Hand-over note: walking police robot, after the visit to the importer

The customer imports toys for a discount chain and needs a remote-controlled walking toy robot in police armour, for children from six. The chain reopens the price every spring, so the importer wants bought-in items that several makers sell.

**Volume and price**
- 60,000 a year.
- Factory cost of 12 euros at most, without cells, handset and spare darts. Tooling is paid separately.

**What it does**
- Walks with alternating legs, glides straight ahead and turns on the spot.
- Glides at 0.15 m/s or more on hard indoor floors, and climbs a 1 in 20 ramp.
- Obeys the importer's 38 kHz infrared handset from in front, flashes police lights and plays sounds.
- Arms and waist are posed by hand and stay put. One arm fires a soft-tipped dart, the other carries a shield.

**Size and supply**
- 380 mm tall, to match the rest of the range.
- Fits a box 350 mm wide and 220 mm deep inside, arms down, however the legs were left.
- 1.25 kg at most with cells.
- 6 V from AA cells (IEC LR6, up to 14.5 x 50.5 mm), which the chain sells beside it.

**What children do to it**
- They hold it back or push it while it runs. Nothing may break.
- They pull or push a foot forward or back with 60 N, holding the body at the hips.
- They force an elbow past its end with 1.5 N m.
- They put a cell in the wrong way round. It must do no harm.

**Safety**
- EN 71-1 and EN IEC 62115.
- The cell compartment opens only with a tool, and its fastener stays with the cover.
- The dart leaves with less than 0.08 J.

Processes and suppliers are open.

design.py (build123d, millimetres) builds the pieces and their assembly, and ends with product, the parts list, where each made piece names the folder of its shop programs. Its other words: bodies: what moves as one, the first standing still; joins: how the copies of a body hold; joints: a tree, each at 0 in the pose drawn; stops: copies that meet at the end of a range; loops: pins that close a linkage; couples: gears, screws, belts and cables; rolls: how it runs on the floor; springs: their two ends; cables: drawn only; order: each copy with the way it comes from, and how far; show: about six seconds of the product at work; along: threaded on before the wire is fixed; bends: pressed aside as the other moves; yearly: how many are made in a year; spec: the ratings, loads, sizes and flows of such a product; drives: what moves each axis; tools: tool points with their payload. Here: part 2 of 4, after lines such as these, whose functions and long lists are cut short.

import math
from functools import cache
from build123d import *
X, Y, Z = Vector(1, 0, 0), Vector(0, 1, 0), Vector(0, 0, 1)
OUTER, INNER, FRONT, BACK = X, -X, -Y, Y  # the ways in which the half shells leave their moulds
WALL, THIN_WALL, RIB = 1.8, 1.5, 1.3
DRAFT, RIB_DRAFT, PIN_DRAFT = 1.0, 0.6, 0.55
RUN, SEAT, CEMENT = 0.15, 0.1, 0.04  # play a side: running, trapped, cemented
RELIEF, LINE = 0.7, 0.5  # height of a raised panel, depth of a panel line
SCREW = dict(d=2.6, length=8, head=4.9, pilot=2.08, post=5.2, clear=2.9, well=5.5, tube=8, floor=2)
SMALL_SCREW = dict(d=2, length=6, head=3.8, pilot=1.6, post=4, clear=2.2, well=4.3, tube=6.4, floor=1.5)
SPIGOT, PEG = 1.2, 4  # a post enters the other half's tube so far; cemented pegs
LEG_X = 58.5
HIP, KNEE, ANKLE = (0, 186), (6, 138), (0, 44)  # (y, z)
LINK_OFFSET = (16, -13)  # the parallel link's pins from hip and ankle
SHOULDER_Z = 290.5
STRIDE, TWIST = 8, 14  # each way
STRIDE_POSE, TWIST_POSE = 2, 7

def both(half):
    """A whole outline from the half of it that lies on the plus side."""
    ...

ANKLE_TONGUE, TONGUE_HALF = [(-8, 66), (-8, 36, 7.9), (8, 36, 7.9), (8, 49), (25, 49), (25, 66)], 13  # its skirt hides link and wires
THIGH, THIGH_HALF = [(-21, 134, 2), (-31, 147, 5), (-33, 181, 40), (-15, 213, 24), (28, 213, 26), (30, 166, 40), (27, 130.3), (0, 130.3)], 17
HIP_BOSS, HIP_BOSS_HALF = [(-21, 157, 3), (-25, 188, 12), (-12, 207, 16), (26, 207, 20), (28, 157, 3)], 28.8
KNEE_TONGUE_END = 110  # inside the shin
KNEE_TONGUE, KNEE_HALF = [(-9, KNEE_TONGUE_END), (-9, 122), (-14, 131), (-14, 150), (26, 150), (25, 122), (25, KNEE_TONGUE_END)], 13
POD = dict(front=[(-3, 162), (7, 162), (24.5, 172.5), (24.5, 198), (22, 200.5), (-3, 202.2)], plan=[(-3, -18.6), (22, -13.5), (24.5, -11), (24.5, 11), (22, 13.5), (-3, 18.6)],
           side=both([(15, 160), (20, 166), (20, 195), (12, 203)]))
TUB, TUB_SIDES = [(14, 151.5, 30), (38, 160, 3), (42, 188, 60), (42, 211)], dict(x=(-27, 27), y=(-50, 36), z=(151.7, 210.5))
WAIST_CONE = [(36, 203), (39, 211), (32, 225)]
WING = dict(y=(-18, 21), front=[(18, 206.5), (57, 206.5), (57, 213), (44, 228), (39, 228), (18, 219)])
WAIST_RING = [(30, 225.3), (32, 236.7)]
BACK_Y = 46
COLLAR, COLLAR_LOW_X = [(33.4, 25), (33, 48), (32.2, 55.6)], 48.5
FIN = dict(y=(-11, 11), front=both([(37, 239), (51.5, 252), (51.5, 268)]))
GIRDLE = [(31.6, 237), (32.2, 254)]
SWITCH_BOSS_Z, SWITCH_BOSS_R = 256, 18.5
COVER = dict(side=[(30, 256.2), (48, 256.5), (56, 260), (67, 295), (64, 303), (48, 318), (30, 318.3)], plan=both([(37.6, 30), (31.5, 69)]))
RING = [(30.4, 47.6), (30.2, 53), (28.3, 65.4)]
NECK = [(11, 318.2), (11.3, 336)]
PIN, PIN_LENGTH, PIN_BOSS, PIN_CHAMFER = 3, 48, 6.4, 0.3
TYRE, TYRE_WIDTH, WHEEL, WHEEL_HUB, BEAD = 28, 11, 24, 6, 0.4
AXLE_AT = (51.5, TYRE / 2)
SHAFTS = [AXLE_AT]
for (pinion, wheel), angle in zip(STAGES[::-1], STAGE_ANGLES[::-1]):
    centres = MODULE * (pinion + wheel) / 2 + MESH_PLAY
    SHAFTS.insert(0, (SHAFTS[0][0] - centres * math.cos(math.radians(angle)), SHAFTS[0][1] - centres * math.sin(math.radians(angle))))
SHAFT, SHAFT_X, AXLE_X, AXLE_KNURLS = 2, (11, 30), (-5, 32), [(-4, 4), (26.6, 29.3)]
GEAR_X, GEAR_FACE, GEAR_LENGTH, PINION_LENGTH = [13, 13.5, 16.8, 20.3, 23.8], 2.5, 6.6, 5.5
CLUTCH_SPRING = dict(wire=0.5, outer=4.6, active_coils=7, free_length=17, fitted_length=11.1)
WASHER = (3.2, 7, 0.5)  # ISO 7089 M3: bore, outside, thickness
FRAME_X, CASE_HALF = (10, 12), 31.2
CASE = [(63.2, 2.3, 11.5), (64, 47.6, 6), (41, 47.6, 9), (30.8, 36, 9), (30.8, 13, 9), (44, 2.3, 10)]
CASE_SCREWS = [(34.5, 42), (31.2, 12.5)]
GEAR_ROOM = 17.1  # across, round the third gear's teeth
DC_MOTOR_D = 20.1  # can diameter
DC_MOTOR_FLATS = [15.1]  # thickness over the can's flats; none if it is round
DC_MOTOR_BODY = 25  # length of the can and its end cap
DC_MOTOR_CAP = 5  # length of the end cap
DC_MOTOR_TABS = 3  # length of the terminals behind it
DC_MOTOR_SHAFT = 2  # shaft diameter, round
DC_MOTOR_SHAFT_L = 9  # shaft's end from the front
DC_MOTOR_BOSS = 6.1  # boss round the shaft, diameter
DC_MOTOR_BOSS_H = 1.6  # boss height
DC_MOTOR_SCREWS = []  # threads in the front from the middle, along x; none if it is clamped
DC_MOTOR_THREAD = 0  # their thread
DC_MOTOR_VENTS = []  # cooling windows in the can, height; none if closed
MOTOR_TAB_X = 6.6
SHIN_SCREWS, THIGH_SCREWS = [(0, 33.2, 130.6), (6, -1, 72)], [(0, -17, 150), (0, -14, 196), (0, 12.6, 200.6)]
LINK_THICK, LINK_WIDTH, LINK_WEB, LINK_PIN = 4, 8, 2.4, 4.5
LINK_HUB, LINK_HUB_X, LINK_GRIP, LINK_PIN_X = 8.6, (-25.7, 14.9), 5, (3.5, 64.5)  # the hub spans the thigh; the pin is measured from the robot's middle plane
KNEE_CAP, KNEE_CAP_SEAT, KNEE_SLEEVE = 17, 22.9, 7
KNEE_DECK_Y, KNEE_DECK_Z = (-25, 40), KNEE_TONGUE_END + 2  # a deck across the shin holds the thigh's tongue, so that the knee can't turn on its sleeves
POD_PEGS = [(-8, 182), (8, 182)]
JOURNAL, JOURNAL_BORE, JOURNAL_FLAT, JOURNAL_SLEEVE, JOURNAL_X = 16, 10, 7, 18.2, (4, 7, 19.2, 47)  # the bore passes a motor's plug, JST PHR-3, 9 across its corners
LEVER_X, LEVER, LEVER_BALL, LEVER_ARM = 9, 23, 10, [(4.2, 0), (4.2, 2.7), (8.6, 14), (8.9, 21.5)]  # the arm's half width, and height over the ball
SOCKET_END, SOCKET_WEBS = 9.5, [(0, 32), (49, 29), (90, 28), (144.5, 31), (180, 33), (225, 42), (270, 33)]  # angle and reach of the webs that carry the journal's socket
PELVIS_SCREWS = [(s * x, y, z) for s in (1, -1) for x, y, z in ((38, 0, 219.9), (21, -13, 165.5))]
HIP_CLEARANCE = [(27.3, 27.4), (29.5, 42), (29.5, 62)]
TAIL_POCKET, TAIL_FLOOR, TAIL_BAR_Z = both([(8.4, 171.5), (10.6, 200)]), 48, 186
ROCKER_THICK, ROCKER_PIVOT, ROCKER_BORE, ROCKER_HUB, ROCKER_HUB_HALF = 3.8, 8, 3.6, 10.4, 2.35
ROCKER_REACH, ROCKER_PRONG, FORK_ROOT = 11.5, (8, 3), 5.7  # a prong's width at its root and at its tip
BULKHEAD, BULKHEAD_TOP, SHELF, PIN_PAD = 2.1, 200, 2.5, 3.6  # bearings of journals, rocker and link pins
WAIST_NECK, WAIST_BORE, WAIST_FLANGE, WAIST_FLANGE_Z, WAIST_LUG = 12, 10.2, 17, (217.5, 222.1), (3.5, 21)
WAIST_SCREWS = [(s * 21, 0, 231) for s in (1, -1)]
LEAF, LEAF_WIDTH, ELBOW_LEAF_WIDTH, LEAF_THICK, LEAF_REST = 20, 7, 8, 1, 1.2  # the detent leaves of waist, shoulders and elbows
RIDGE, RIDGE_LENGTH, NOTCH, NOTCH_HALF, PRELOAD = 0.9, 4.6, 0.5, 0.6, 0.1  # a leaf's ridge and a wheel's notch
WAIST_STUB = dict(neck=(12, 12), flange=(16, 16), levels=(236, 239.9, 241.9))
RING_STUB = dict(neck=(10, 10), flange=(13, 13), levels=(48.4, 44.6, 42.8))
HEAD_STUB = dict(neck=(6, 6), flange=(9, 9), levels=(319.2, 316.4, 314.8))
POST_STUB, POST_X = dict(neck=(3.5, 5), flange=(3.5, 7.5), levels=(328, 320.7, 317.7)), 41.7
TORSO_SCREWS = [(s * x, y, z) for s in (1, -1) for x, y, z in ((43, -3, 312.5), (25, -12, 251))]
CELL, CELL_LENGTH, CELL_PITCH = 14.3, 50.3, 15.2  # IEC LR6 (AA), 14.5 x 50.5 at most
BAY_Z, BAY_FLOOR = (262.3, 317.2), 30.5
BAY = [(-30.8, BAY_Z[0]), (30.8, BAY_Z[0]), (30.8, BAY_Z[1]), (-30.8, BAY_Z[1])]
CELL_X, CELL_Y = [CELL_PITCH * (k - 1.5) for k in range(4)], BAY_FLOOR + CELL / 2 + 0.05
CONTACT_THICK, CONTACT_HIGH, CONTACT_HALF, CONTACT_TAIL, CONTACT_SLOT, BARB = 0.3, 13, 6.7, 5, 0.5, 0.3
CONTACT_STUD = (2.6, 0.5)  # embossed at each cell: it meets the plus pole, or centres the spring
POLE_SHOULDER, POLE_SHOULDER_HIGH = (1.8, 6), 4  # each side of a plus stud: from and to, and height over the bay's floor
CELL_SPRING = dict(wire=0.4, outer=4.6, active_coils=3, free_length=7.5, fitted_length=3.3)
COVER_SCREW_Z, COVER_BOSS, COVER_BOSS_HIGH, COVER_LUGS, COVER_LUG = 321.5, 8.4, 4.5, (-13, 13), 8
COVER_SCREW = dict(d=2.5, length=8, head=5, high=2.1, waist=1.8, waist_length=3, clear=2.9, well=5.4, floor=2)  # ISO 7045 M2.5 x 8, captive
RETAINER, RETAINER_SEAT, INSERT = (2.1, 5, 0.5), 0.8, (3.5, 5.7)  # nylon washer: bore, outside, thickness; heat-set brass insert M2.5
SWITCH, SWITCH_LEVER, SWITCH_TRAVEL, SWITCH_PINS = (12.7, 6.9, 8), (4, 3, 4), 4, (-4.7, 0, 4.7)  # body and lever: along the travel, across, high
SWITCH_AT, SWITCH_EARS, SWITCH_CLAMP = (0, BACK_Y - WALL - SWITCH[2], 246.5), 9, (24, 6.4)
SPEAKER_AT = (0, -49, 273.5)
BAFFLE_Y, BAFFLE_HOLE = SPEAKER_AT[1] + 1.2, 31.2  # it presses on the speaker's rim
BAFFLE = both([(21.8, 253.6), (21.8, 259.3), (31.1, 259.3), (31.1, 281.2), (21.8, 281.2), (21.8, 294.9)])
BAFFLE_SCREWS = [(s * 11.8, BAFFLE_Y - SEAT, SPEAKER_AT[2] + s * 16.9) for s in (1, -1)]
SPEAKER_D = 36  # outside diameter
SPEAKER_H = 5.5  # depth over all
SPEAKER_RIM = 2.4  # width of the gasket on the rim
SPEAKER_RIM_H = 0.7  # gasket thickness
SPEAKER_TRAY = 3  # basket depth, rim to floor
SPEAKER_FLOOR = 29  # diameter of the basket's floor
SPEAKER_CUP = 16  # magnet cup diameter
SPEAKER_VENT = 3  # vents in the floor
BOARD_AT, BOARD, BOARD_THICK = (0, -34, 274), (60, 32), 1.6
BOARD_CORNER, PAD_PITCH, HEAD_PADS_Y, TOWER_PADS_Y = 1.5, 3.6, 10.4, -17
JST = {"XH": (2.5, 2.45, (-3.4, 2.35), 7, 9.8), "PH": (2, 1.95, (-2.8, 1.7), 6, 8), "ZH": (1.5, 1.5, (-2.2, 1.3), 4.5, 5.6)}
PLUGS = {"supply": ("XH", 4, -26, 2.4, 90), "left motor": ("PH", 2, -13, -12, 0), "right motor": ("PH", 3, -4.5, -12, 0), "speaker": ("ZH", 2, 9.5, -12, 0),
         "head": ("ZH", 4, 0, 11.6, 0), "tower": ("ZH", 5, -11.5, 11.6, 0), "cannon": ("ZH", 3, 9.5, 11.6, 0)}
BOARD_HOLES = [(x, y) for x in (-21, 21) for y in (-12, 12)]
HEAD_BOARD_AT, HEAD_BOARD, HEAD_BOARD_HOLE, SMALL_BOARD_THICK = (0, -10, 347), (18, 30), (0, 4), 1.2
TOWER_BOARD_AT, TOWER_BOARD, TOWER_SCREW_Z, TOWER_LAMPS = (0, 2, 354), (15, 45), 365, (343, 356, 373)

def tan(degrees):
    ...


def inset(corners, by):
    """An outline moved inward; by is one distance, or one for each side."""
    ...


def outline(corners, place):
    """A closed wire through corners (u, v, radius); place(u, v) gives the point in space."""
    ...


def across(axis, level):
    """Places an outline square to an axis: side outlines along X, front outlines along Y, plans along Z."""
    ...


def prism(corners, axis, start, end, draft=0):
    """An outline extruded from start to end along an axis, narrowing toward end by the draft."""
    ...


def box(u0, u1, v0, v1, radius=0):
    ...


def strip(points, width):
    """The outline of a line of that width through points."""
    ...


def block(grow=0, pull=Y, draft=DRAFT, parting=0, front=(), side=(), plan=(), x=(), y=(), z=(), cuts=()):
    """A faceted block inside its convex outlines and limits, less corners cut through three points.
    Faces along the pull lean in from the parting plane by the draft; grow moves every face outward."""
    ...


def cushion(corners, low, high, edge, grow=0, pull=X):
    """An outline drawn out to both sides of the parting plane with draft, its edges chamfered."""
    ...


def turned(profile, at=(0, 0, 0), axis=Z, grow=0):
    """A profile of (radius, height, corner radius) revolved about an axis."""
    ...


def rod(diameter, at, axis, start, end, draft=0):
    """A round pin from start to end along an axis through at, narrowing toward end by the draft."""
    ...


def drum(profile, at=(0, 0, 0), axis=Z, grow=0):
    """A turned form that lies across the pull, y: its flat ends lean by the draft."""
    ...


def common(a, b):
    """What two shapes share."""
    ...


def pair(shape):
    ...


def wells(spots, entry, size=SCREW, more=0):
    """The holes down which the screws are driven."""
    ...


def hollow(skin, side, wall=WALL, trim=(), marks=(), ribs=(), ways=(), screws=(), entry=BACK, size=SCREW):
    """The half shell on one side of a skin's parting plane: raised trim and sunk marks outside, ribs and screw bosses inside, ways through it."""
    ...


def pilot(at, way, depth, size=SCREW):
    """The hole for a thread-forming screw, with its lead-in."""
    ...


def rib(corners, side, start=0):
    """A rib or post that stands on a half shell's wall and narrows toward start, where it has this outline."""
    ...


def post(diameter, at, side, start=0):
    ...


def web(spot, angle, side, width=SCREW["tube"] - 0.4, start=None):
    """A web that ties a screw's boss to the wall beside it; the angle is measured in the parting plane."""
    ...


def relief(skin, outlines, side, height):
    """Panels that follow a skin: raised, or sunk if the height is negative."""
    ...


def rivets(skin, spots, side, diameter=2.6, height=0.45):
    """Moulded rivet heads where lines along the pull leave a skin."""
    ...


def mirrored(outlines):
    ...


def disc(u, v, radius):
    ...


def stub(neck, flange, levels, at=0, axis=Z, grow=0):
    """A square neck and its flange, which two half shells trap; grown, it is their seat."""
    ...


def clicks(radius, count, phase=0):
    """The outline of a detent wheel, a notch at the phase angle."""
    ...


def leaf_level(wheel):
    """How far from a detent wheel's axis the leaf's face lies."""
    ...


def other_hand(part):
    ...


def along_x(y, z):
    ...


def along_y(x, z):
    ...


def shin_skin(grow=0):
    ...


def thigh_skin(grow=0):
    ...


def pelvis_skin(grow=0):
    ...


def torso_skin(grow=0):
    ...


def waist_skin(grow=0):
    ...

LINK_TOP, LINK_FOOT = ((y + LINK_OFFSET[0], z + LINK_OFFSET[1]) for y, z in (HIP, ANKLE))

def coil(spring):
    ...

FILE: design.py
def make_clutch_spring():
    return coil(CLUTCH_SPRING)


SPRING_X = GEAR_X[4] - CLUTCH_SPRING["fitted_length"]
HUB_END = SPRING_X - WASHER[2]


def plain_ring(bore, outside, high):
    with BuildPart() as ring:
        Cylinder(outside / 2, high, align=(Align.CENTER, Align.CENTER, Align.MIN))
        Hole(bore / 2)
    return ring.part


def make_washer():
    """It seats the clutch spring on the wheel's hub, and keeps the axle from leaving the gear frame."""
    return plain_ring(*WASHER)


def make_wheel():
    half, rim, bore, shoulder = TYRE_WIDTH / 2, WHEEL / 2, SHAFT / 2 - 0.03, FRAME_X[0] - RUN
    with BuildPart() as wheel:
        with BuildSketch(Plane.XZ):  # hub, web and beaded rim; the hub's end runs in the gear frame
            Polygon((bore, -half), (3, -half), (3.1, -1), (rim - 1.7, -1), (rim - 1.6, -half), (rim - 0.45, -half), (rim - 0.06, 0.4 - half), (rim, -1), (rim + BEAD, 0), (rim, 1), (rim - 0.06, half), (rim - 1.6, half), (rim - 1.7, 1),
                    (3.9, 1), (3.8, shoulder), (WHEEL_HUB / 2, shoulder), (WHEEL_HUB / 2, HUB_END), (bore + 0.2, HUB_END), (bore + 0.1, half - 0.5), (bore, half - 1), align=None)
        revolve(axis=Axis.Z)
    return wheel.part


def make_tyre():
    with BuildPart() as tyre:
        Cylinder(TYRE / 2, TYRE_WIDTH)
        with PolarLocations(TYRE / 2 + 0.2, 24, 7.5):
            Cylinder(0.7, TYRE_WIDTH, mode=Mode.SUBTRACT)  # tread
        Hole(0.97 * WHEEL / 2)  # stretched on the rim
    return tyre.part


def dc_motor_helper(width, top, length):
    with BuildSketch(Plane.XY.offset(top)) as outline:
        Circle(width / 2)
        for flats in DC_MOTOR_FLATS:
            Rectangle(width + 1, flats + width - DC_MOTOR_D, mode=Mode.INTERSECT)
    return extrude(outline.sketch, -length)


def make_dc_motor_motor():
    top = Align.CENTER, Align.CENTER, Align.MAX
    with BuildPart() as motor:
        add(dc_motor_helper(DC_MOTOR_D, 0, DC_MOTOR_BODY - DC_MOTOR_CAP))
        fillet(motor.faces().sort_by(Axis.Z)[-1].edges(), 0.9)  # the can is drawn from sheet
        add(dc_motor_helper(DC_MOTOR_D - 1, DC_MOTOR_CAP - DC_MOTOR_BODY, DC_MOTOR_CAP))  # plastic end cap
        Cylinder(DC_MOTOR_BOSS / 2, DC_MOTOR_BOSS_H, align=(Align.CENTER, Align.CENTER, Align.MIN))
        Cylinder(DC_MOTOR_SHAFT / 2 + 0.02, 2 * DC_MOTOR_BOSS_H + 2, mode=Mode.SUBTRACT)
        with Locations((0, 0, -DC_MOTOR_BODY)):
            Cylinder(DC_MOTOR_BOSS / 2, DC_MOTOR_TABS / 2, align=top)  # rear bearing
        with Locations((-DC_MOTOR_D * 0.33, 0, -DC_MOTOR_BODY), (DC_MOTOR_D * 0.33, 0, -DC_MOTOR_BODY)):
            Box(0.4, DC_MOTOR_D * 0.1, DC_MOTOR_TABS, align=top)  # terminals
        for x in DC_MOTOR_SCREWS:
            with Locations((x, 0, 0)):
                Cylinder(DC_MOTOR_THREAD / 2, 6, mode=Mode.SUBTRACT)
        for high in DC_MOTOR_VENTS:
            with Locations((0, DC_MOTOR_D / 2, -high), (0, -DC_MOTOR_D / 2, -high)):
                Box(DC_MOTOR_D * 0.35, 4, high, mode=Mode.SUBTRACT)
    return motor.part


def make_dc_motor_shaft():
    with BuildPart() as shaft:
        with Locations((0, 0, -DC_MOTOR_BOSS_H - 0.9)):
            Cylinder(DC_MOTOR_SHAFT / 2, DC_MOTOR_SHAFT_L + DC_MOTOR_BOSS_H + 0.9, align=(Align.CENTER, Align.CENTER, Align.MIN))
        chamfer(shaft.edges().group_by(Axis.Z)[-1], 0.2)
    return shaft.part


def make_gear_frame():
    back, front = FRAME_X
    with BuildPart() as frame:
        add([prism(CASE, X, back, front), *(rod(SCREW["tube"], along_x(*at), X, back, front) for at in CASE_SCREWS)])
        add([rod(4.1, along_x(*at), X, back, x - RUN, DRAFT) for at, x in zip(SHAFTS[1:4], GEAR_X[1:4])])  # bosses that set each gear's place
        add([rod(SHAFT + 0.1, along_x(*at), X, SHAFT_X[0] - SEAT, 25, -PIN_DRAFT) for at in SHAFTS[1:4]], mode=Mode.SUBTRACT)
        holes = [(DC_MOTOR_BOSS + 0.1, SHAFTS[0]), (WHEEL_HUB + 0.25, AXLE_AT), *((SCREW["post"] + SEAT, at) for at in CASE_SCREWS)]
        add([rod(d, along_x(*at), X, 0, 25) for d, at in holes], mode=Mode.SUBTRACT)
    return frame.part


CASE_SEATS = [(FRAME_X[1] + 1, y, z) for y, z in CASE_SCREWS]


def make_gear_cover():
    rim, inside = FRAME_X[1], CASE_HALF - THIN_WALL
    with BuildPart() as cover:
        add(prism(CASE, X, rim, CASE_HALF, RIB_DRAFT))
        add(prism(inset(CASE, THIN_WALL), X, rim, inside, RIB_DRAFT), mode=Mode.SUBTRACT)
        add([rod(SCREW["tube"] + 0.4, along_x(*at), X, rim, CASE_HALF, RIB_DRAFT) for at in CASE_SCREWS])
        add([common(rod(SCREW["tube"] + 0.5, along_x(*at), X, rim, inside + 0.5, -RIB_DRAFT), prism(inset(CASE, THIN_WALL / 2), X, rim, CASE_HALF, RIB_DRAFT)) for at in CASE_SCREWS])
        add(rod(GEAR_ROOM, along_x(*SHAFTS[3]), X, rim, GEAR_X[3] + GEAR_FACE + 1, RIB_DRAFT), mode=Mode.SUBTRACT)  # the lower screw's tube clears the third gear
        add([rod(4, along_x(*at), X, x + GEAR_LENGTH + RUN, CASE_HALF - 0.5, -DRAFT) for at, x in zip(SHAFTS[1:4], GEAR_X[1:4])])
        add(rod(5, along_x(*AXLE_AT), X, inside, AXLE_X[1] + 0.3))  # the axle's bearing
        add([*(rod(SHAFT + 0.1, along_x(*at), X, SHAFT_X[1] + SEAT, rim, -PIN_DRAFT) for at in SHAFTS[1:4]), rod(SHAFT + 0.2, along_x(*AXLE_AT), X, rim, 40)], mode=Mode.SUBTRACT)
        add([*wells(CASE_SEATS, X), *(rod(d, at, X, -3, end) for at in CASE_SEATS for d, end in ((SCREW["clear"], 3), (SCREW["post"] + SEAT, 0)))], mode=Mode.SUBTRACT)
    return cover.part


MOTOR_CRADLE = box(*(middle + s * (size / 2 + 0.35) for middle, size in zip(SHAFTS[0], (DC_MOTOR_D, *DC_MOTOR_FLATS)) for s in (-1, 1)), 5)


def make_motor_cover():
    rim, end, (y, z) = FRAME_X[0], FRAME_X[0] - DC_MOTOR_BODY, SHAFTS[0]
    with BuildPart() as cover:
        add(prism(inset(MOTOR_CRADLE, -THIN_WALL), X, rim, end - THIN_WALL, RIB_DRAFT))
        add(prism([(28, 12), (35, 12), (41, 28), (52, 31), (52, 46), (34, 45), (31, 41)], X, rim, rim - 2.8))  # the flange that ties cup and legs
        add([rod(SCREW["tube"] + 0.8, along_x(*at), X, rim, -CASE_HALF, RIB_DRAFT) for at in CASE_SCREWS])
        add([rod(SCREW["post"], at, X, -4, 0) for at in CASE_SEATS])
        add(prism(MOTOR_CRADLE, X, rim, end, RIB_DRAFT), mode=Mode.SUBTRACT)
        add(prism(box(y - MOTOR_TAB_X - 1.6, y + MOTOR_TAB_X + 1.6, z - 3.6, z + 3.6, 2), X, end, end - 3), mode=Mode.SUBTRACT)  # for the terminals and the rear bearing
        add([*(pilot(at, -X, 11.5) for at in CASE_SEATS), *(rod(SCREW["well"] - 0.55, along_x(*at), X, 0, -40, -RIB_DRAFT) for at in CASE_SCREWS)], mode=Mode.SUBTRACT)
    return cover.part


# ======== legs ========
def shin_ways():
    return [cushion(KNEE_TONGUE, -KNEE_HALF, KNEE_HALF, 1, SEAT), block(pull=X, x=(-THIGH_HALF - 0.3, THIGH_HALF + 0.3), y=(-16, 28.8), z=(130, 160)), block(pull=X, x=(-9, 9), y=(9, 22.8), z=(47, 53)),
            block(pull=X, x=(-21.2, 21.2), y=(-1.8, 14.5), z=(125, 130))]


@cache
def shin_half(side):
    s, knee = side.X, along_x(*KNEE)
    badge = turned([(9.6, 26), (9.2, 32.2), (8.4, 32.8)], (0, 5, 84), side)
    ridge = prism(box(15, 19.5, 73, 98, 2), X, s * 29.6, s * 36.6, 4)
    ribs = [post(PIN_BOSS, along_x(*ANKLE), side, 6), post(KNEE_CAP + 3, knee, side, KNEE_CAP_SEAT - THIN_WALL), *[web(SHIN_SCREWS[0], -40, side)] * (side == INNER)]
    ribs += [rib(box(*KNEE_DECK_Y, KNEE_DECK_Z, KNEE_DECK_Z + RIB), side)]
    studs = [*(rod(1.6, (0, 5 + dy, 84 + dz), side, 32, 33.2) for dy, dz in ((5, 0), (-5, 0), (0, 5), (0, -5))), *rivets(shin_skin, [(s * 10, 0, 68)], FRONT, height=0.2)]
    lines = relief(shin_skin, [*(box(-20, -11.5, z - 0.6, z + 0.6) for z in (92, 102)), strip([(11, 69), (1, 60.5)], 1.6)], side, -0.4)
    with BuildPart() as shin:
        add(hollow(shin_skin, side, trim=[badge, ridge, *studs], marks=[lines], ribs=ribs, ways=shin_ways(), screws=SHIN_SCREWS, entry=INNER))
        add(rod(KNEE_SLEEVE - 0.06, knee, side, THIGH_HALF - 3, KNEE_CAP_SEAT - 0.5, -PIN_DRAFT))  # the sleeve that pins the thigh
        add([rod(KNEE_CAP + 0.4, knee, side, KNEE_CAP_SEAT, 30), rod(PEG + 2 * CEMENT, knee, side, KNEE_CAP_SEAT, KNEE_CAP_SEAT - 9.5, PIN_DRAFT), rod(PIN + 0.16, along_x(*ANKLE), side, TONGUE_HALF, 0, -PIN_DRAFT)], mode=Mode.SUBTRACT)
    return shin.part


def make_left_shin_outer():
    return shin_half(OUTER)


def make_left_shin_inner():
    return shin_half(INNER)


def make_right_shin_outer():
    return other_hand(shin_half(OUTER))


def make_right_shin_inner():
    return other_hand(shin_half(INNER))


def make_knee_cap():
    with BuildPart() as cap:
        add(turned([(PEG / 2 - 0.45, -7), (PEG / 2 - tan(PIN_DRAFT) * 6.5, -6.5), (PEG / 2, 0), (KNEE_CAP / 2, 0), (KNEE_CAP / 2 - 0.1, 1.2), (4.4, 3.2, 17)]))
    return cap.part


def thigh_ways():
    return [block(pull=X, x=(-10, 10), y=(-5, 22.5), z=(KNEE_TONGUE_END - 4, KNEE_TONGUE_END + 5))]


def journal_end(grow=0):
    """The hip journal's end in the thigh, slightly tapered, with its flat; from the robot's middle plane."""
    start, end = JOURNAL_X[2], JOURNAL_X[3] + 2 * grow
    return rod(JOURNAL + 2 * grow, (0, 0, 0), X, start, end, RIB_DRAFT) - prism(box(-JOURNAL, JOURNAL, JOURNAL_FLAT + grow, JOURNAL), X, end - 10, end + 1, -RIB_DRAFT)

@cache
def thigh_half(side):
    s, hip = side.X, along_x(*HIP)
    knee_plate = block(pull=X, side=[(-22.6, 135.4), (-29.6, 144.2), (-28.4, 145.2), (-21.4, 136.4)], front=both([(7, 134), (11.5, 140), (8, 146)]))
    panel = prism(inset([(-19, 143, 3), *THIGH[1:5], (29.6, 153, 8)], 6), X, THIGH_HALF - LINE, 30)
    pod_seat = prism(inset(POD["side"], -0.2), X, THIGH_HALF - LINE, 30)
    knee_slot = prism(box(21, 23, 140, 147, 0.9), X, s * (THIGH_HALF - LINE), s * 20)
    marks, ribs = [panel, pod_seat, knee_slot], []
    if side == INNER:  # the journal's socket, webs from it to the rim and the screw tubes, and a pad round the link pin's slot
        marks = [knee_slot, prism(strip([(-27.5, 178), (-25.6, 151), (-19, 142)], 1.2), X, LINE - THIGH_HALF, -20)]
        ribs = [post(JOURNAL + 2 * WALL, hip, side, SOCKET_END), post(16, along_x(*LINK_TOP), side, HIP_BOSS_HALF - WALL - 1)]
        ribs += [Pos(hip) * Rot(angle, 0, 0) * rib(box(JOURNAL / 2, reach, -RIB / 2, RIB / 2), side, SOCKET_END + 0.5) for angle, reach in SOCKET_WEBS]
    with BuildPart() as thigh:
        add(hollow(thigh_skin, side, trim=[knee_plate], marks=marks, ribs=ribs, ways=thigh_ways(), screws=THIGH_SCREWS, entry=INNER))
        add(rod(KNEE_SLEEVE + SEAT, along_x(*KNEE), side, 10, 20), mode=Mode.SUBTRACT)
        if s > 0:
            add([rod(PEG + 2 * CEMENT, along_x(*at), side, 10, 20) for at in POD_PEGS], mode=Mode.SUBTRACT)
        else:
            add([journal_end(CEMENT).translate((-LEG_X, *HIP)), rod(JOURNAL_BORE + 0.8, hip, side, 0, 20)], mode=Mode.SUBTRACT)
            with BuildSketch(Plane.YZ.offset(2 - HIP_BOSS_HALF + WALL)):  # the link pin runs in this slot, whose ends limit the stride
                with BuildLine():
                    swing = STRIDE - math.degrees(0.25 / math.hypot(*LINK_OFFSET))
                    arc = CenterArc(HIP, math.hypot(*LINK_OFFSET), math.degrees(math.atan2(LINK_OFFSET[1], LINK_OFFSET[0])) - swing, 2 * swing)
                SlotArc(arc, LINK_PIN + 0.5)
            extrude(amount=-5, mode=Mode.SUBTRACT)
    return thigh.part


def make_left_thigh_outer():
    return thigh_half(OUTER)


def make_left_thigh_inner():
    return thigh_half(INNER)


def make_right_thigh_outer():
    return other_hand(thigh_half(OUTER))


def make_right_thigh_inner():
    return other_hand(thigh_half(INNER))


POD_X = THIGH_HALF - LINE


def make_hip_pod():
    with BuildPart() as pod:
        add(block(pull=X, **POD))
        for s in (1, -1):  # on both faces a raised shield with a round end, a bar on it, and two ribs below
            for lift, corners in ((1, [(0, 172), (13, 172), (17, 174.2), (19.5, 178.5), (20.5, 184), (19.5, 189), (17, 193), (13, 195), (0, 195.5)]), (1.8, [(0, 179), (9, 179.3), (9, 187.7), (0, 188)]),
                                  *((0.8, [(0, z - 0.9), (end, z - 0.7), (end, z + 0.7), (0, z + 0.9)]) for z, end in ((169.8, 13), (166.8, 9)))):
                add(block(pull=X, front=corners, plan=[(0, s * (18 + lift)), (22, s * (13.5 + lift)), (22, s * 12.5), (0, s * 17)]))
        add([block(pull=X, plan=[(0, y - 1.4), (21, y - 1), (21, y + 1), (0, y + 1.4)], front=[(0, 201), (0, 202.9), (21, 201.4), (21, 199.6)]) for y in (-7, 0, 7)])
        add([*(prism(box(y - 2, y + 2, 176, 195, 1), X, 24, 25.2, 10) for y in (-5.2, 0, 5.2)), *(rod(1.6, (0, y, z), X, 24, 25, 10) for y in (-9.2, 9.2) for z in (176.5, 185.5, 194.5))])
        add(block(-THIN_WALL, X, **POD), mode=Mode.SUBTRACT)
        split(bisect_by=Plane.YZ)
        add([turned([(PEG / 2, -3), (PEG / 2, 0), (PEG / 2 + 0.25, 23.5)], along_x(*at), X) for at in POD_PEGS])
    return pod.part


def make_leg_link():
    length, half, hub, bore, (inner, outer) = HIP[1] - ANKLE[1], LINK_WIDTH / 2, LINK_HUB / 2, LINK_PIN / 2, LINK_HUB_X
    with BuildPart() as link:  # a cross in section, so that it doesn't buckle
        with BuildSketch():
            with Locations((0, length / 2)):
                Rectangle(LINK_WIDTH - 0.4, length)
        extrude(amount=LINK_WEB / 2, both=True)
        add(block(pull=Z, x=(-LINK_WEB / 2, LINK_WEB / 2), side=[(3, -1.5), (18, -half), (length - 3, -half), (length - 3, half), (18, half), (3, 1.5)]))
        Cylinder(PIN / 2 + 2.5, LINK_THICK)
        Cylinder(PIN / 2 + 0.08, LINK_THICK, mode=Mode.SUBTRACT)
        add(turned([(hub - tan(PIN_DRAFT) * abs(z), z) for z in (inner, 0, outer)], (0, length, 0)))  # its ends set link and pin between the thigh's walls
        add(turned([(bore + 0.7, inner - 0.1), (bore + 0.25, inner + 0.5), (bore + 0.06, -LINK_GRIP - 0.5), (bore - 0.03, -LINK_GRIP), (bore - 0.03, LINK_GRIP), (bore + 0.08, outer + 0.1)], (0, length, 0)),
            mode=Mode.SUBTRACT)  # pressed on the knurled pin
    return link.part


def make_hip_journal():
    (start, lever, shoulder, end), r, sleeve = JOURNAL_X, JOURNAL / 2, JOURNAL_SLEEVE / 2
    with BuildPart() as journal:
        add(Solid.make_sphere(LEVER_BALL / 2, Plane((LEVER_X, 0, -LEVER), z_dir=X)))
        add(prism(box(-10, 10, -40, 0), X, lever, 2 * LEVER_X - lever), mode=Mode.INTERSECT)
        add(prism(both([(half, high - LEVER) for half, high in LEVER_ARM]), X, lever, 2 * LEVER_X - lever))  # the lever that works the rocker
        add([turned([(r - 0.5, start), (r - 0.03, start + 0.5), (r, lever), (sleeve - 0.02, lever), (sleeve, LEVER_X), (sleeve - 0.11, shoulder)], axis=X), journal_end()])
        add([rod(JOURNAL_BORE, (0, 0, 0), X, LEVER_X, far, -PIN_DRAFT) for far in (0, end + 1)], mode=Mode.SUBTRACT)  # the motor's lead runs through
    return journal.part


ROCKER_Z = HIP[1] - LEVER
SHELF_GAP = ROCKER_HUB_HALF + RUN  # from the rocker's middle to the shelves above and below it


def make_rocker():
    fork, (root, tip) = LEVER_BALL / 2 + SEAT, ROCKER_PRONG
    prong = [(FORK_ROOT, fork, 1.2), (ROCKER_REACH - 0.8, fork), (ROCKER_REACH, fork + 0.8), (ROCKER_REACH, fork + tip, 1), (FORK_ROOT, fork + root, 2)]
    with BuildPart() as rocker:
        with BuildSketch():  # two forks with lead-ins, for the balls of the hip levers
            add(Face(outline(both([*((x, -y, *rest) for x, y, *rest in prong[::-1]), *prong]), across(Z, 0))))
        extrude(amount=ROCKER_THICK / 2, both=True)
        Cylinder(ROCKER_HUB / 2, 2 * ROCKER_HUB_HALF)
        Cylinder(ROCKER_PIVOT / 2, 2 * (SHELF_GAP + SHELF + 0.3))
        add([rod(ROCKER_BORE, (0, 0, 0), Z, 0, far, -PIN_DRAFT) for far in (-6, 6)], mode=Mode.SUBTRACT)
    return rocker.part


# ======== pelvis and waist ========
WAIST_LEAF_Y, WAIST_LEAF_Z = -leaf_level(WAIST_FLANGE), WAIST_FLANGE_Z[0] + 1
WAIST_CLICKS = round(360 / TWIST_POSE)


def pelvis_ways():
    hip, shoulder, bore = along_x(*HIP), JOURNAL_X[2], JOURNAL / 2 + SEAT
    journals = turned([(bore - tan(RIB_DRAFT) * (abs(x) - shoulder), x) for x in (-30, -shoulder, shoulder, 30)], hip, X)
    return [*pair(drum(HIP_CLEARANCE, hip, X)), journals, rod(2 * (WAIST_NECK + RUN), (0, 0, 0), Z, 215, 230), rod(ROCKER_PIVOT + 2 * SEAT, (0, 0, 0), Z, ROCKER_Z - 6, ROCKER_Z + 6)]


def link_pin_slot():
    """Open to the front, and close at its end, because play here lets the body pitch."""
    y, z = LINK_TOP
    r = LINK_PIN / 2
    return prism([(-1, z - r - 0.24), (y + r + 0.05, z - r - 0.02, r), (y + r + 0.05, z + r + 0.02, r), (-1, z + r + 0.24)], X, -30, 30)


@cache
def pelvis_half(side):
    bulkhead, collar, flank, (pin_y, pin_z), floor = JOURNAL_X[1] - 0.2, JOURNAL_X[2] + 0.2, TUB_SIDES["x"][1], LINK_TOP, ROCKER_Z + SHELF_GAP
    ribs = [rib(both([(bulkhead, floor), (bulkhead, BULKHEAD_TOP), (bulkhead - BULKHEAD, BULKHEAD_TOP), (bulkhead - BULKHEAD, floor + SHELF)]), side)]  # inner bearings of journals and link pins, over the rocker
    ribs += [rib(box(-6.5, 6.5, ROCKER_Z - SHELF_GAP - SHELF, ROCKER_Z - SHELF_GAP), side), rib(box(-RIB / 2, RIB / 2, TUB[0][1], ROCKER_Z - SHELF_GAP - 1), side, ROCKER_PIVOT / 2 + 1)]  # the shelf under it
    ribs += pair(rib(box(flank - PIN_PAD, flank, pin_z - (3.4 if side == FRONT else 5), pin_z + 3.6), side))  # the flanks are thicker at the link pins
    ribs += pair(rib(box(flank - WALL + 0.05, flank - 0.15, HIP[1], 212), side))  # and go on above the hip journals, which carry the body
    ribs += [rib(box(-30, 30, WAIST_FLANGE_Z[1] + 0.2, WAIST_CONE[2][1]), side)]  # the top is thicker over the waist's flange
    if side == FRONT:
        crests = pair(common(turned([(42.3, 209.5), (35, 223)]), block(front=[(14, 209), (27.5, 209), (22, 222.9), (13.5, 222.9)], y=(-50, -20))))
        trim = [*crests, relief(pelvis_skin, mirrored([disc(19.5, 204, 5.2)]), side, RELIEF), relief(pelvis_skin, mirrored([strip([(17, 201.5), (22, 206.5)], 1.8)]), side, 1.2),
                relief(pelvis_skin, mirrored([[(14, 197.4), (18.5, 193.4), (25, 196.9), (24.2, 198.6), (18.8, 195.8), (15.2, 198.8)]]), side, RELIEF), *rivets(pelvis_skin, [along_y(s * 39, 217.5) for s in (1, -1)], side, 3)]
        marks = [relief(pelvis_skin, [box(x - 2, x + 2, 162, 165) for x in (-15, 0, 15)], side, -LINE)]
        ribs += [rib(box(s * (LEAF / 2 - LEAF_REST), s * (LEAF / 2 + 1.3), WAIST_LEAF_Z - 5, 224), side, -WAIST_LEAF_Y - 0.6) for s in (1, -1)]
        low, high, edge = pin_z + 3.3, HIP[1] + 11.8, flank - WALL / 2  # a channel behind each journal's sleeve keeps the leg in
        ribs += [rib(box(1 - bulkhead, bulkhead - 1, pin_z - RIB / 2, pin_z + RIB / 2), side)]  # it carries the web between the inner fingers
        ribs += pair(rib([(edge, low), (collar, low), (collar, high), (edge, high), (edge, high - RIB), (collar + WALL, high - RIB), (collar + WALL, low + RIB), (edge, low + RIB)], side))
    else:
        bar = prism(box(-10.5, 10.5, TAIL_BAR_Z - 0.9, TAIL_BAR_Z + 0.9), Y, TAIL_FLOOR - 0.5, 55.5, DRAFT)
        trim = [bar, block(x=(-6.5, 6.5), y=(58.5, 61.2), z=(202.5, 209)), *(rod(4, along_y(0, z), Y, TAIL_FLOOR - 0.5, TAIL_FLOOR + 1.2, 5) for z in (179, 193.5))]
        marks = [prism(box(-11, 11, 211, 219.5), Y, 60 - LINE, 70) - prism(box(-8.5, 8.5, 213, 217.5), Y, 50, 70), *pair(prism(box(20, 42, 209.5, 223), Y, 37.5 - RELIEF, 70))]
        half, reach = WAIST_LUG
        ribs += [rib(box(-17, 17, 165, TAIL_POCKET[1][1] + WALL - 0.2), side, TAIL_FLOOR - WALL + 0.1)]  # the pocket's rim is solid
        stop = (reach - 1) * math.sin(math.radians(TWIST)) + half * math.cos(math.radians(TWIST))
        ribs += [rib(box(s * stop, s * (stop + 3.6), WAIST_FLANGE_Z[0], 224), side, WAIST_FLANGE + 0.3) for s in (1, -1)]  # stops for the waist's lug
        ribs += [tie for high, low in (PELVIS_SCREWS[:2],) for shape in (web(high, 90, side), web(low, 0, side), rib(box(high[0], 45, high[2] - 3.8, 225), side, WING["y"][1] - WALL)) for tie in pair(shape)]
    slats = [block(y=(-16, 18), front=[(s * (x - 0.4), z - 0.6), (s * (x + 0.6), z + 0.2), (s * (x + 2.6), z - 2.1), (s * (x + 1.7), z - 2.9)]) for s in (1, -1) for x, z in ((45.7, 226), (49.2, 222), (52.6, 218.1))]
    with BuildPart() as pelvis:
        add(hollow(pelvis_skin, side, trim=trim + slats, marks=marks, ribs=ribs, ways=pelvis_ways(), screws=PELVIS_SCREWS))
        if side == FRONT:  # fingers that close the link pins' slots, and the seat of the detent leaf
            low, high, tip = pin_z - LINK_PIN / 2 + 0.02, pin_z + LINK_PIN / 2 - 0.02, pin_y - LINK_PIN / 2 - 0.05
            add([finger for x0, x1 in ((flank - PIN_PAD + 0.1, flank - 0.3), (bulkhead - BULKHEAD, bulkhead)) for finger in pair(prism(box(x0, x1, low, high), Y, -1, tip, 0.5))])
            add(prism(box(1 - bulkhead, bulkhead - 1, pin_z - RIB / 2, pin_z + RIB / 2), Y, 0, tip, 0.5))
            add(prism(box(-LEAF / 2 - SEAT, LEAF / 2 + SEAT, WAIST_LEAF_Z - LEAF_WIDTH / 2 - SEAT, WAIST_LEAF_Z + LEAF_WIDTH / 2 + SEAT), Y, WAIST_LEAF_Y - LEAF_THICK, -10), mode=Mode.SUBTRACT)
        else:
            add(link_pin_slot(), mode=Mode.SUBTRACT)
    return pelvis.part


def make_pelvis_front():
    return pelvis_half(FRONT)


def make_pelvis_back():
    return pelvis_half(BACK)


def waist_ways():
    return [rod(2 * WAIST_BORE, (0, 0, 0), Z, 210, 250)]


def waist_half(side):
    low, high = WAIST_FLANGE_Z
    notches = clicks(WAIST_FLANGE, WAIST_CLICKS, 270)
    rim = [*notches[-9:], *notches[:12], (12, -12), (16.8, 0), (12, 12), (0, 16.8), (-12, 12), (-16.8, 0), (-12, -12)]
    flange = common(prism(rim, Z, low - 1, high + 1), block(draft=RIB_DRAFT, x=(-20, 20), y=(-20, 20), z=(low, high)))
    webs = [web(at, angle, side, *((7.6, 0.3) if side == BACK else (2.4, SPIGOT + 0.3))) for at in WAIST_SCREWS for angle in (90, 270)]
    webs += pair(rib(box(WAIST_NECK - RIB, WAIST_NECK + 0.2, WAIST_RING[0][1], WAIST_RING[1][1]), side))  # they tie the stub to the neck
    trim = [rod(2 * WAIST_NECK, (0, 0, 0), Z, high - 1, WAIST_RING[0][1] + 1), flange, stub(**WAIST_STUB), block(x=(-WAIST_LUG[0], WAIST_LUG[0]), y=(12, WAIST_LUG[1]), z=(low, high - 0.6))]
    return hollow(waist_skin, side, THIN_WALL, trim=trim, ribs=webs, ways=waist_ways(), screws=WAIST_SCREWS)


def make_waist_front():
    return waist_half(FRONT)


def make_waist_back():
    return waist_half(BACK)


def leaf_spring(width, wheel_axis):
    """A leaf that rests on both ends; the ridge in its middle lies along the wheel's axis."""
    with BuildPart() as leaf:
        with BuildSketch():
            Rectangle(LEAF, width)
        extrude(amount=-LEAF_THICK)
        add(prism(both([(1.2, -0.2), (0.2, RIDGE)]), wheel_axis, -RIDGE_LENGTH / 2, RIDGE_LENGTH / 2))
    return leaf.part


def make_detent_leaf():
    return leaf_spring(LEAF_WIDTH, Y)


def make_elbow_leaf():
    return leaf_spring(ELBOW_LEAF_WIDTH, X)


# ======== torso ========
def torso_ways():
    at, (ring_r, ring_x) = (0, 0, SHOULDER_Z), RING[0]
    seats = [drum([(ring_r + RUN, ring_x - SEAT), (ring_r + RUN, 60)], at, X), stub(**RING_STUB, at=SHOULDER_Z, axis=X, grow=SEAT), stub(**POST_STUB, at=POST_X, grow=SEAT)]
    lower = block(y=(-45, 45), front=[(COLLAR_LOW_X, 259.6), (60, 259.6), (60, SHOULDER_Z + 7), (COLLAR_LOW_X, SHOULDER_Z - 3)])
    fin_tip = block(y=(-20, 20), x=(FIN["front"][1][0] - 0.1, 60), z=(255, 261))
    return [*(way for seat in (*seats, lower, fin_tip) for way in pair(seat)), stub(**WAIST_STUB, grow=SEAT), stub(**HEAD_STUB, grow=SEAT), drum([(NECK[1][0] + SEAT, NECK[0][1] - SEAT), (NECK[1][0] + SEAT, 330)])]


BOARD_SCREWS = [(BOARD_AT[0] + x, BOARD_AT[1], BOARD_AT[2] + y) for x, y in BOARD_HOLES]


@cache
def torso_half(side):
    bulkheads = [rib(box(s * (RING_STUB["levels"][1] + 0.3), s * (RING[0][1] - 0.3), SHOULDER_Z - 32, SHOULDER_Z + 32), side) for s in (1, -1)]
    if side == FRONT:  # notched for the back half's screw tubes
        tube = SCREW["tube"] / 2 + RUN
        bulkheads = [wall.cut(*(prism(box(x - 6, x + 6, z - tube, z + tube), Y, y - SPIGOT - SEAT, 3, -DRAFT) for x, y, z in TORSO_SCREWS)) for wall in bulkheads]
    bulkheads += [rib(box(-31, 31, GIRDLE[0][1], WAIST_STUB["levels"][1] - 0.2), side)]  # the floor is thicker under the waist's flange
    seats = [rib(box(-16, 16, HEAD_STUB["levels"][1] + 0.2, NECK[0][1] - 0.2), side), *(rib(box(s * 36.5, s * 47, POST_STUB["levels"][1] + 0.2, 326), side) for s in (1, -1))]
    fin, way = [(36.6, 241.3), (49.5, 252.9), (49.5, 256), (41, 256), (33.8, 244.8)], sum(side)
    ribs, trim, marks = bulkheads + seats, [], pair(prism(fin, Y, way * (FIN["y"][1] - LINE), way * 12))
    if side == FRONT:
        slope = lambda y: 292 + (y + 58.5) * 23 / 48.5
        plates = mirrored([[(43, 294.5), (47, 294.5), (53, 299.5), (53, 310), (43, 310)], box(42.5, 51.5, 313, 316)])
        trim += [relief(torso_skin, plates, side, RELIEF), *rivets(lambda: torso_skin(RELIEF), [along_y(s * x, z) for s in (1, -1) for x, z in ((45.5, 307.5), (50.7, 307.5), (50.7, 300.8), (45.5, 296.8))], side, 2.2)]
        trim += [block(plan=[(s * 8.4, -54), (s * 17, -54), (s * 20.5, -22), (s * 9, -22)], side=[(-54, slope(-54) - 0.6), (-52.5, slope(-52.5) + 1.7), (-22, slope(-22) + 0.9), (-22, slope(-22) - 0.6)]) for s in (1, -1)]
        trim += [relief(torso_skin, [box(-19.5, 19.5, 310.4, 311.9), *mirrored([box(x - 2.2, x + 2.2, 311, 313.4) for x in (3.3, 10, 16.5)])], side, RELIEF)]  # a toothed strip under the neck
        trim += [relief(torso_skin, mirrored([box(11.5, 18.5, 238.5, 245)]), side, LINE), *rivets(torso_skin, [along_y(0, z) for z in (241, 245.3)], side, 3),
                 *rivets(lambda: torso_skin(LINE), [along_y(s * x, z) for s in (1, -1) for x in (13.3, 16.7) for z in (240.3, 243.2)], side, 1.8, 0.35)]
        marks += [prism(box(-20, 20, 254.8, 288.2), Y, -61 + LINE, -70), relief(torso_skin, [box(-6, 6, 304.5, 307.5), *mirrored([strip([(35.8, 288.5), (31, 280), (31, 261)], 1.1)])], side, -0.4)]
        ribs += [post(SCREW["post"], at, side) for at in BOARD_SCREWS]
        ribs += [Pos(SPEAKER_AT[0], 0, SPEAKER_AT[2]) * Rot(0, a, 0) * rib(box(SPEAKER_D / 2 - 2.2, SPEAKER_D / 2 + 2.5, -0.8, 0.8), side, SEAT - BAFFLE_Y) for a in (0, 180, 55, 125, 235, 305)]
        ribs += [post(SMALL_SCREW["post"], at, side) for at in BAFFLE_SCREWS]
    else:
        ribs += [post(SMALL_SCREW["post"] + 0.8, (s * SWITCH_EARS, *SWITCH_AT[1:]), side) for s in (1, -1)]  # the switch sits between these posts and two ribs
        ribs += [rib(box(-4, 4, *(SWITCH_AT[2] + s * (SWITCH[1] / 2 + more) for more in (RUN, RUN + RIB))), side, BACK_Y - 5) for s in (1, -1)]
        ribs += [post(2 * INSERT[0], along_y(0, COVER_SCREW_Z), side, BACK_Y - 9), rib(box(-3, 3, BAY_Z[1] + 1, 325), side, BACK_Y - 9)]  # for the insert of the cover's screw
        ribs += [*pair(rib(box(14, BAY[1][0] + WALL - 0.2, BAY_Z[1] + 1, 319), side, BAY_FLOOR - WALL + 0.1)), *pair(rib(box(21.2, 28.8, 245.6, 251), side, 8))]  # webs to the shell, from the bay and the lower tubes
        marks += [common(rod(2 * (SWITCH_BOSS_R - 3), along_y(0, SWITCH_BOSS_Z), Y, BACK_Y - LINE, 50), prism(box(-20, 20, 230, 253.5), Y, 40, 55))
                  .cut(prism(box(-5.8, 5.8, SWITCH_AT[2] - 3.2, SWITCH_AT[2] + 3.2, 1), Y, 40, 55), rod(1.2, along_y(0, 241.7), Y, 40, 55))]  # sunk round the switch's frame and a dot
    with BuildPart() as torso:
        add(hollow(torso_skin, side, trim=trim, marks=marks, ribs=ribs, ways=torso_ways(), screws=TORSO_SCREWS))
        if side == FRONT:
            add([rod(2.6, along_y(x, z), side, 60, 61.1) for x in (-17.5, 17.5) for z in (257.3, 285.5)])  # studs in the chest panel's corners
            add([*(pilot(at, side, 22) for at in BOARD_SCREWS), *(pilot(at, side, 7, SMALL_SCREW) for at in BAFFLE_SCREWS)], mode=Mode.SUBTRACT)
            add(rod(SPEAKER_D + 2 * SEAT, SPEAKER_AT, Y, 0, 3), mode=Mode.SUBTRACT)
            add([prism(box(s * 25.2, s * 29, z - 2.6, z + 2.6), Y, -47, -60) for s in (1, -1) for z in (264.5, 274)], mode=Mode.SUBTRACT)  # the speaker's vents
        else:
            low, high = BAY_Z
            add([prism(box(x - 0.6, x + 0.6, low + 8, high - 8), Y, BAY_FLOOR - 0.5, BAY_FLOOR + 3.3, 2) for x in (-CELL_PITCH, 0, CELL_PITCH)])  # ribs between the cells
            for z, way, places in ((low, 1, (-2, -1, 1, 2)), (high, -1, (-2, 0, 2))):  # T-ribs, behind which the contacts stand
                for x in (k * CELL_PITCH for k in places):
                    add([prism(box(x - 0.8, x + 0.8, z - way, z + way), Y, BAY_FLOOR - 0.5, BAY_FLOOR + 2.8),
                         prism(box(max(x - 1.8, -31.5), min(x + 1.8, 31.5), z + way * CONTACT_SLOT, z + way * (CONTACT_SLOT + 1)), Y, BAY_FLOOR - 0.5, BAY_FLOOR + 2.8)])
            for x, (z, way) in zip(CELL_X, ((low, 1), (high, -1)) * 2):  # shoulders that keep a reversed cell's flat end off the plus stud
                add([prism(box(*(x + s * reach for reach in POLE_SHOULDER), z + way * CONTACT_SLOT, z + way * (CONTACT_SLOT + 1)), Y, BAY_FLOOR - 0.5, BAY_FLOOR + POLE_SHOULDER_HIGH) for s in (1, -1)])
            holes = [box(x - 1.6, x + 1.6, low, low + 1.1) for x in CELL_X[::3]] + [box(x - COVER_LUG / 2 - 0.3, x + COVER_LUG / 2 + 0.3, 256.3, 260.2) for x in COVER_LUGS]
            add([prism(corners, Y, level, level + 4.5) for corners, level in zip(holes, (BAY_FLOOR - 3, BAY_FLOOR - 3, BACK_Y - 3, BACK_Y - 3))], mode=Mode.SUBTRACT)
            add(prism(inset(box(-SWITCH_LEVER[0], SWITCH_LEVER[0], *(SWITCH_AT[2] + s * SWITCH_LEVER[1] / 2 for s in (-1, 1))), -0.5), Y, BACK_Y - 3, 50), mode=Mode.SUBTRACT)
            add([pilot((s * SWITCH_EARS, *SWITCH_AT[1:]), side, 6.2, SMALL_SCREW) for s in (1, -1)], mode=Mode.SUBTRACT)
            add(rod(INSERT[0], (0, BACK_Y, COVER_SCREW_Z), FRONT, 0, INSERT[1] + 1.8), mode=Mode.SUBTRACT)
    return torso.part


def make_torso_front():
    return torso_half(FRONT)


def make_torso_back():
    return torso_half(BACK)


def make_battery_cover():
    skin, low = lambda grow=0: block(grow, **COVER), COVER["side"][0][1] + 0.3
    vents, half, screw = [box(x - 0.7, x + 0.7, 295.5, 302.5) for x in (20, 23.5, 27)], COVER_BOSS / 2, (0, BACK_Y, COVER_SCREW_Z)
    with BuildPart() as cover:
        add(skin())
        add(relief(skin, [both([(29, 291), (29, 288), (14, 288), (10, 284)]), *mirrored([box(24, 26.5, 264, 284)])], BACK, RELIEF))
        add(block(x=(-13, 13), side=[(50.8, 314.7), (57.5, 314.4), (58, 308.3), (57, 308)]))  # the thumb grip
        add([block(parting=y, x=(-x, x), y=(y - 1, y + 5), z=(z - 1.8, z + 1.8)) for x, y, z in ((34.2 - 0.34 * k, 51.3 + 2.2 * k, 267 + 7 * k) for k in range(4))])  # pads on its sides
        add(prism(both([(half, 313), (half, COVER_SCREW_Z + half, half - 0.05)]), Y, BACK_Y, BACK_Y + COVER_BOSS_HIGH, DRAFT))  # the screw's boss
        add(relief(skin, [box(-21, 21, 264, 281, 2), *mirrored(vents), box(-0.5, 0.5, 295.5, 302.5)], BACK, -LINE), mode=Mode.SUBTRACT)
        add(skin(-THIN_WALL), mode=Mode.SUBTRACT)
        add(prism(box(-50, 50, 240, 340), Y, 0, BACK_Y), mode=Mode.SUBTRACT)
        add([common(prism(box(-29, 29, z - 0.6, z + 0.6), Y, CELL_Y + CELL / 2 + 0.2, 70, -RIB_DRAFT), skin(-0.8)) for z in (276, 299)])  # ribs that hold the cells down
        add([rod(COVER_SCREW["clear"], screw, Y, 0, 5), rod(COVER_SCREW["well"], screw, Y, 0, RETAINER_SEAT), rod(COVER_SCREW["well"], screw, Y, COVER_SCREW["floor"], 8, -DRAFT)], mode=Mode.SUBTRACT)
        back = BACK_Y - WALL - RUN
        add([prism([(BACK_Y + 1, low), (BACK_Y + 1, low + 1.4), (back - 1.2, low + 1.4), (back - 1.2, low - 1.7), (back, low - 1.7), (back, low)], X, x - COVER_LUG / 2, x + COVER_LUG / 2) for x in COVER_LUGS])
    return cover.part


def make_cover_screw():
    d, length, head, high, waist, waist_length = (COVER_SCREW[key] for key in ("d", "length", "head", "high", "waist", "waist_length"))
    with BuildPart() as screw:
        add(turned([(d / 2 - 0.3, -length), (d / 2, 0.3 - length), (d / 2, -waist_length), (waist / 2, -waist_length), (waist / 2, 0), (head / 2, 0), (head / 2, high, 1.2)]))
        with Locations((0, 0, high)), PolarLocations(0, 2, angular_range=180):  # cross recess
            Box(d, 0.22 * d, high, mode=Mode.SUBTRACT)
    return screw.part


def make_retainer():
    """It is forced over the thread on to the screw's waist, and keeps the screw in the cover."""
    return plain_ring(*RETAINER)


def make_insert():
    with BuildPart() as insert:
        Cylinder(INSERT[0] / 2, INSERT[1], align=(Align.CENTER, Align.CENTER, Align.MAX))
        Hole(COVER_SCREW["d"] / 2)
    return insert.part


# ---- battery contacts: x across, y up from the bay's floor, z toward the cell ----
CONTACT_CELLS, CONTACT_AXIS = {"bridge": (-CELL_PITCH / 2, CELL_PITCH / 2), "end": (0,)}, CELL / 2


def contact_outline(kind):
    """A contact in the flat: barbs that bite into the T-ribs, and on an end contact the tail to which the lead is soldered."""
    half = CONTACT_CELLS[kind][-1] + CONTACT_HALF
    return both([(1.4, -CONTACT_TAIL), (1.4, 0)] * (kind == "end") + [(half - 0.4, 0), (half + BARB, 1), (half + BARB, 2.4), (half, 3), (half, CONTACT_HIGH)])


def contact(kind):
    top, high = CONTACT_STUD
    with BuildPart() as plate:
        add(prism(contact_outline(kind), Z, 0, CONTACT_THICK))
        for level, mode in ((CONTACT_THICK, Mode.ADD), (0, Mode.SUBTRACT)):
            with Locations(*((x, CONTACT_AXIS, level) for x in CONTACT_CELLS[kind])):
                Cone(top / 2 + high, top / 2, high, align=(Align.CENTER, Align.CENTER, Align.MIN), mode=mode)
    return plate.part


def make_cell_spring():
    return coil(CELL_SPRING)


def make_bridge_contact():
    return contact("bridge")


def make_end_contact():
    return contact("end")


def make_cell():
    with BuildPart() as cell:
        Cylinder(CELL / 2, CELL_LENGTH - 1.2, align=(Align.CENTER, Align.CENTER, Align.MIN))
        chamfer(cell.edges().filter_by(GeomType.CIRCLE), 0.4)
        Cylinder(2.55, CELL_LENGTH, align=(Align.CENTER, Align.CENTER, Align.MIN))
    return cell.part


def make_switch():
    length, width, high = SWITCH
    with BuildPart() as body:
        with Locations((0, 0, high / 2)):
            Box(length - 0.4, width - 0.4, high)  # base
            with Locations((0, 0, 0.4)):
                Box(length, width, high - 0.8)  # steel frame folded round it
            with Locations((0, 0, high / 2)):
                Box(SWITCH_LEVER[0] + SWITCH_TRAVEL + 0.2, SWITCH_LEVER[1] + 0.2, 2, mode=Mode.SUBTRACT)
        with Locations(*((x, 0, -1.2) for x in SWITCH_PINS)):
            Box(1.2, 0.4, 4)
    return body.part


def make_switch_lever():
    with BuildPart() as lever:
        with Locations((-SWITCH_TRAVEL / 2, 0, SWITCH[2] - 0.95)):
            Box(*SWITCH_LEVER[:2], SWITCH_LEVER[2] + 0.95, align=(Align.CENTER, Align.CENTER, Align.MIN))
    return lever.part


def make_switch_clamp():
    with BuildPart() as clamp:
        with BuildSketch():
            RectangleRounded(*SWITCH_CLAMP, 2.8)
            RectangleRounded(2 * SWITCH_PINS[2] + 2.2, 2.2, 0.5, mode=Mode.SUBTRACT)  # for the terminals
            with Locations((SWITCH_EARS, 0), (-SWITCH_EARS, 0)):
                Circle(SMALL_SCREW["clear"] / 2, mode=Mode.SUBTRACT)
        extrude(amount=-WALL)
    return clamp.part


def make_speaker_baffle():
    """It clamps the speaker, parts the room before the cone from that behind it, and shuts the board off from the vents."""
    middle = SPEAKER_AT[2]
    with BuildPart() as baffle:
        with BuildSketch():
            add(Face(outline([(x, z - middle) for x, z in BAFFLE], across(Z, 0))))
            Circle(BAFFLE_HOLE / 2, mode=Mode.SUBTRACT)
            with Locations(*((x, z - middle) for x, _, z in BAFFLE_SCREWS)):
                Circle(SMALL_SCREW["clear"] / 2, mode=Mode.SUBTRACT)
            with Locations(*((x, z - middle) for x, _, z in BOARD_SCREWS)):  # notches for the main board's posts
                Circle(SCREW["post"] / 2 + 0.3, mode=Mode.SUBTRACT)
            with Locations(*((s * BAFFLE[1][0], BAFFLE[1][1] - middle) for s in (1, -1))):
                Rectangle(3.2, 3.2, mode=Mode.SUBTRACT)
        extrude(amount=-THIN_WALL)
    return baffle.part

def make_speaker_basket():
    a, b, g = SPEAKER_D / 2 - SPEAKER_RIM - 0.8, SPEAKER_FLOOR / 2, -SPEAKER_RIM_H
    with BuildPart() as basket:
        with BuildSketch(Plane.XZ):  # 0.5 mm sheet, pressed to a tray with a flat rim
            with BuildLine():
                Polyline((0, -SPEAKER_TRAY), (b, -SPEAKER_TRAY), (a, g), (SPEAKER_D / 2, g), (SPEAKER_D / 2, g - 0.5), (a + 0.5, g - 0.5), (b + 0.4, -SPEAKER_TRAY - 0.5), (0, -SPEAKER_TRAY - 0.5), close=True)
            make_face()
        revolve(axis=Axis.Z)
        with PolarLocations((SPEAKER_CUP + SPEAKER_FLOOR) / 4, 6):
            Cylinder(SPEAKER_VENT / 2, 100, mode=Mode.SUBTRACT)
        with Locations((0, 0, -SPEAKER_H)):
            Cylinder(SPEAKER_CUP / 2, SPEAKER_H - SPEAKER_TRAY, align=(Align.CENTER, Align.CENTER, Align.MIN))  # the magnet in its cup
        fillet(basket.edges().group_by(Axis.Z)[0], 0.5)
    return basket.part


def make_speaker_cone():
    a, g, c = SPEAKER_D / 2 - SPEAKER_RIM, -SPEAKER_RIM_H, SPEAKER_CUP * 0.36
    roll, low = 0.07 * SPEAKER_D, -SPEAKER_TRAY + 0.6
    with BuildPart() as cone:
        with BuildSketch(Plane.XZ):  # rim, roll, cone and dome: one curve drawn twice, 0.25 mm apart
            with BuildLine():
                for up in (0, 0.25):
                    Line((a - 0.02, g + up), (a - 0.8, g + up))
                    ThreePointArc((a - 0.8, g + up), (a - 0.8 - roll / 2, g + up + 0.1 * roll), (a - 0.8 - roll, g + up))
                    Line((a - 0.8 - roll, g + up), (c, low + up))
                    ThreePointArc((c, low + up), (c / 2, low + up + 0.19 * c), (0, low + up + 0.25 * c))
                Line((a - 0.02, g), (a - 0.02, g + 0.25))
                Line((0, low + 0.25 * c), (0, low + 0.25 * c + 0.25))
            make_face()
        revolve(axis=Axis.Z)
    return cone.part


def make_speaker_gasket():
    with BuildPart() as gasket:
        Cylinder(SPEAKER_D / 2, SPEAKER_RIM_H, align=(Align.CENTER, Align.CENTER, Align.MAX))
        Cylinder(SPEAKER_D / 2 - SPEAKER_RIM, SPEAKER_RIM_H, align=(Align.CENTER, Align.CENTER, Align.MAX), mode=Mode.SUBTRACT)
    return gasket.part


def make_speaker_terminals():
    wide = (SPEAKER_FLOOR - SPEAKER_CUP) / 2 - 0.6
    with BuildPart() as terminals:
        with Locations((0, -(SPEAKER_FLOOR + SPEAKER_CUP) / 4, -SPEAKER_TRAY - 0.5)):
            Box(SPEAKER_CUP * 0.38, wide, 0.6, align=(Align.CENTER, Align.CENTER, Align.MAX))
        with Locations((-SPEAKER_CUP * 0.1, -(SPEAKER_FLOOR + SPEAKER_CUP) / 4, -SPEAKER_TRAY - 1.1), (SPEAKER_CUP * 0.1, -(SPEAKER_FLOOR + SPEAKER_CUP) / 4, -SPEAKER_TRAY - 1.1)):
            Cylinder(min(wide, SPEAKER_CUP * 0.2) * 0.4, 0.2, align=(Align.CENTER, Align.CENTER, Align.MAX))  # solder
    return terminals.part


def circuit_board(size, thickness, holes, hole):
    with BuildPart() as board:
        with BuildSketch():
            RectangleRounded(*size, BOARD_CORNER)
            with Locations(*holes):
                Circle(hole / 2, mode=Mode.SUBTRACT)
        extrude(amount=thickness)
    return board.part


def make_main_board():
    return circuit_board(BOARD, BOARD_THICK, BOARD_HOLES, SCREW["clear"])


def connector(name):
    """A keyed socket with its plug in it."""
    series, pins = PLUGS[name][:2]
    pitch, end, (low, high), socket, mated = JST[series]
    half = pitch * (pins - 1) / 2 + end
    with BuildPart() as mated_pair:
        add([prism(box(-half, half, low, high), Z, 0, socket), prism(box(0.5 - half, half - 0.5, low + 0.5, high - 0.5), Z, socket, mated)])
        add(prism(box(-pitch / 2, pitch / 2, high - 0.5, high), Z, 1.5, socket), mode=Mode.SUBTRACT)  # keyway
    return mated_pair.part


def make_supply_connector():
    return connector("supply")


def make_left_motor_connector():
    return connector("left motor")


def make_right_motor_connector():
    return connector("right motor")


def make_speaker_connector():
    return connector("speaker")


def make_head_connector():
    return connector("head")


def make_tower_connector():
    return connector("tower")


def make_cannon_connector():
    return connector("cannon")


def make_head_board():
    return circuit_board(HEAD_BOARD, SMALL_BOARD_THICK, [HEAD_BOARD_HOLE], SMALL_SCREW["clear"])


TOWER_BOARD_HOLE = (0, TOWER_SCREW_Z - TOWER_BOARD_AT[2])


def make_tower_board():
    return circuit_board(TOWER_BOARD, SMALL_BOARD_THICK, [TOWER_BOARD_HOLE], SMALL_SCREW["clear"])
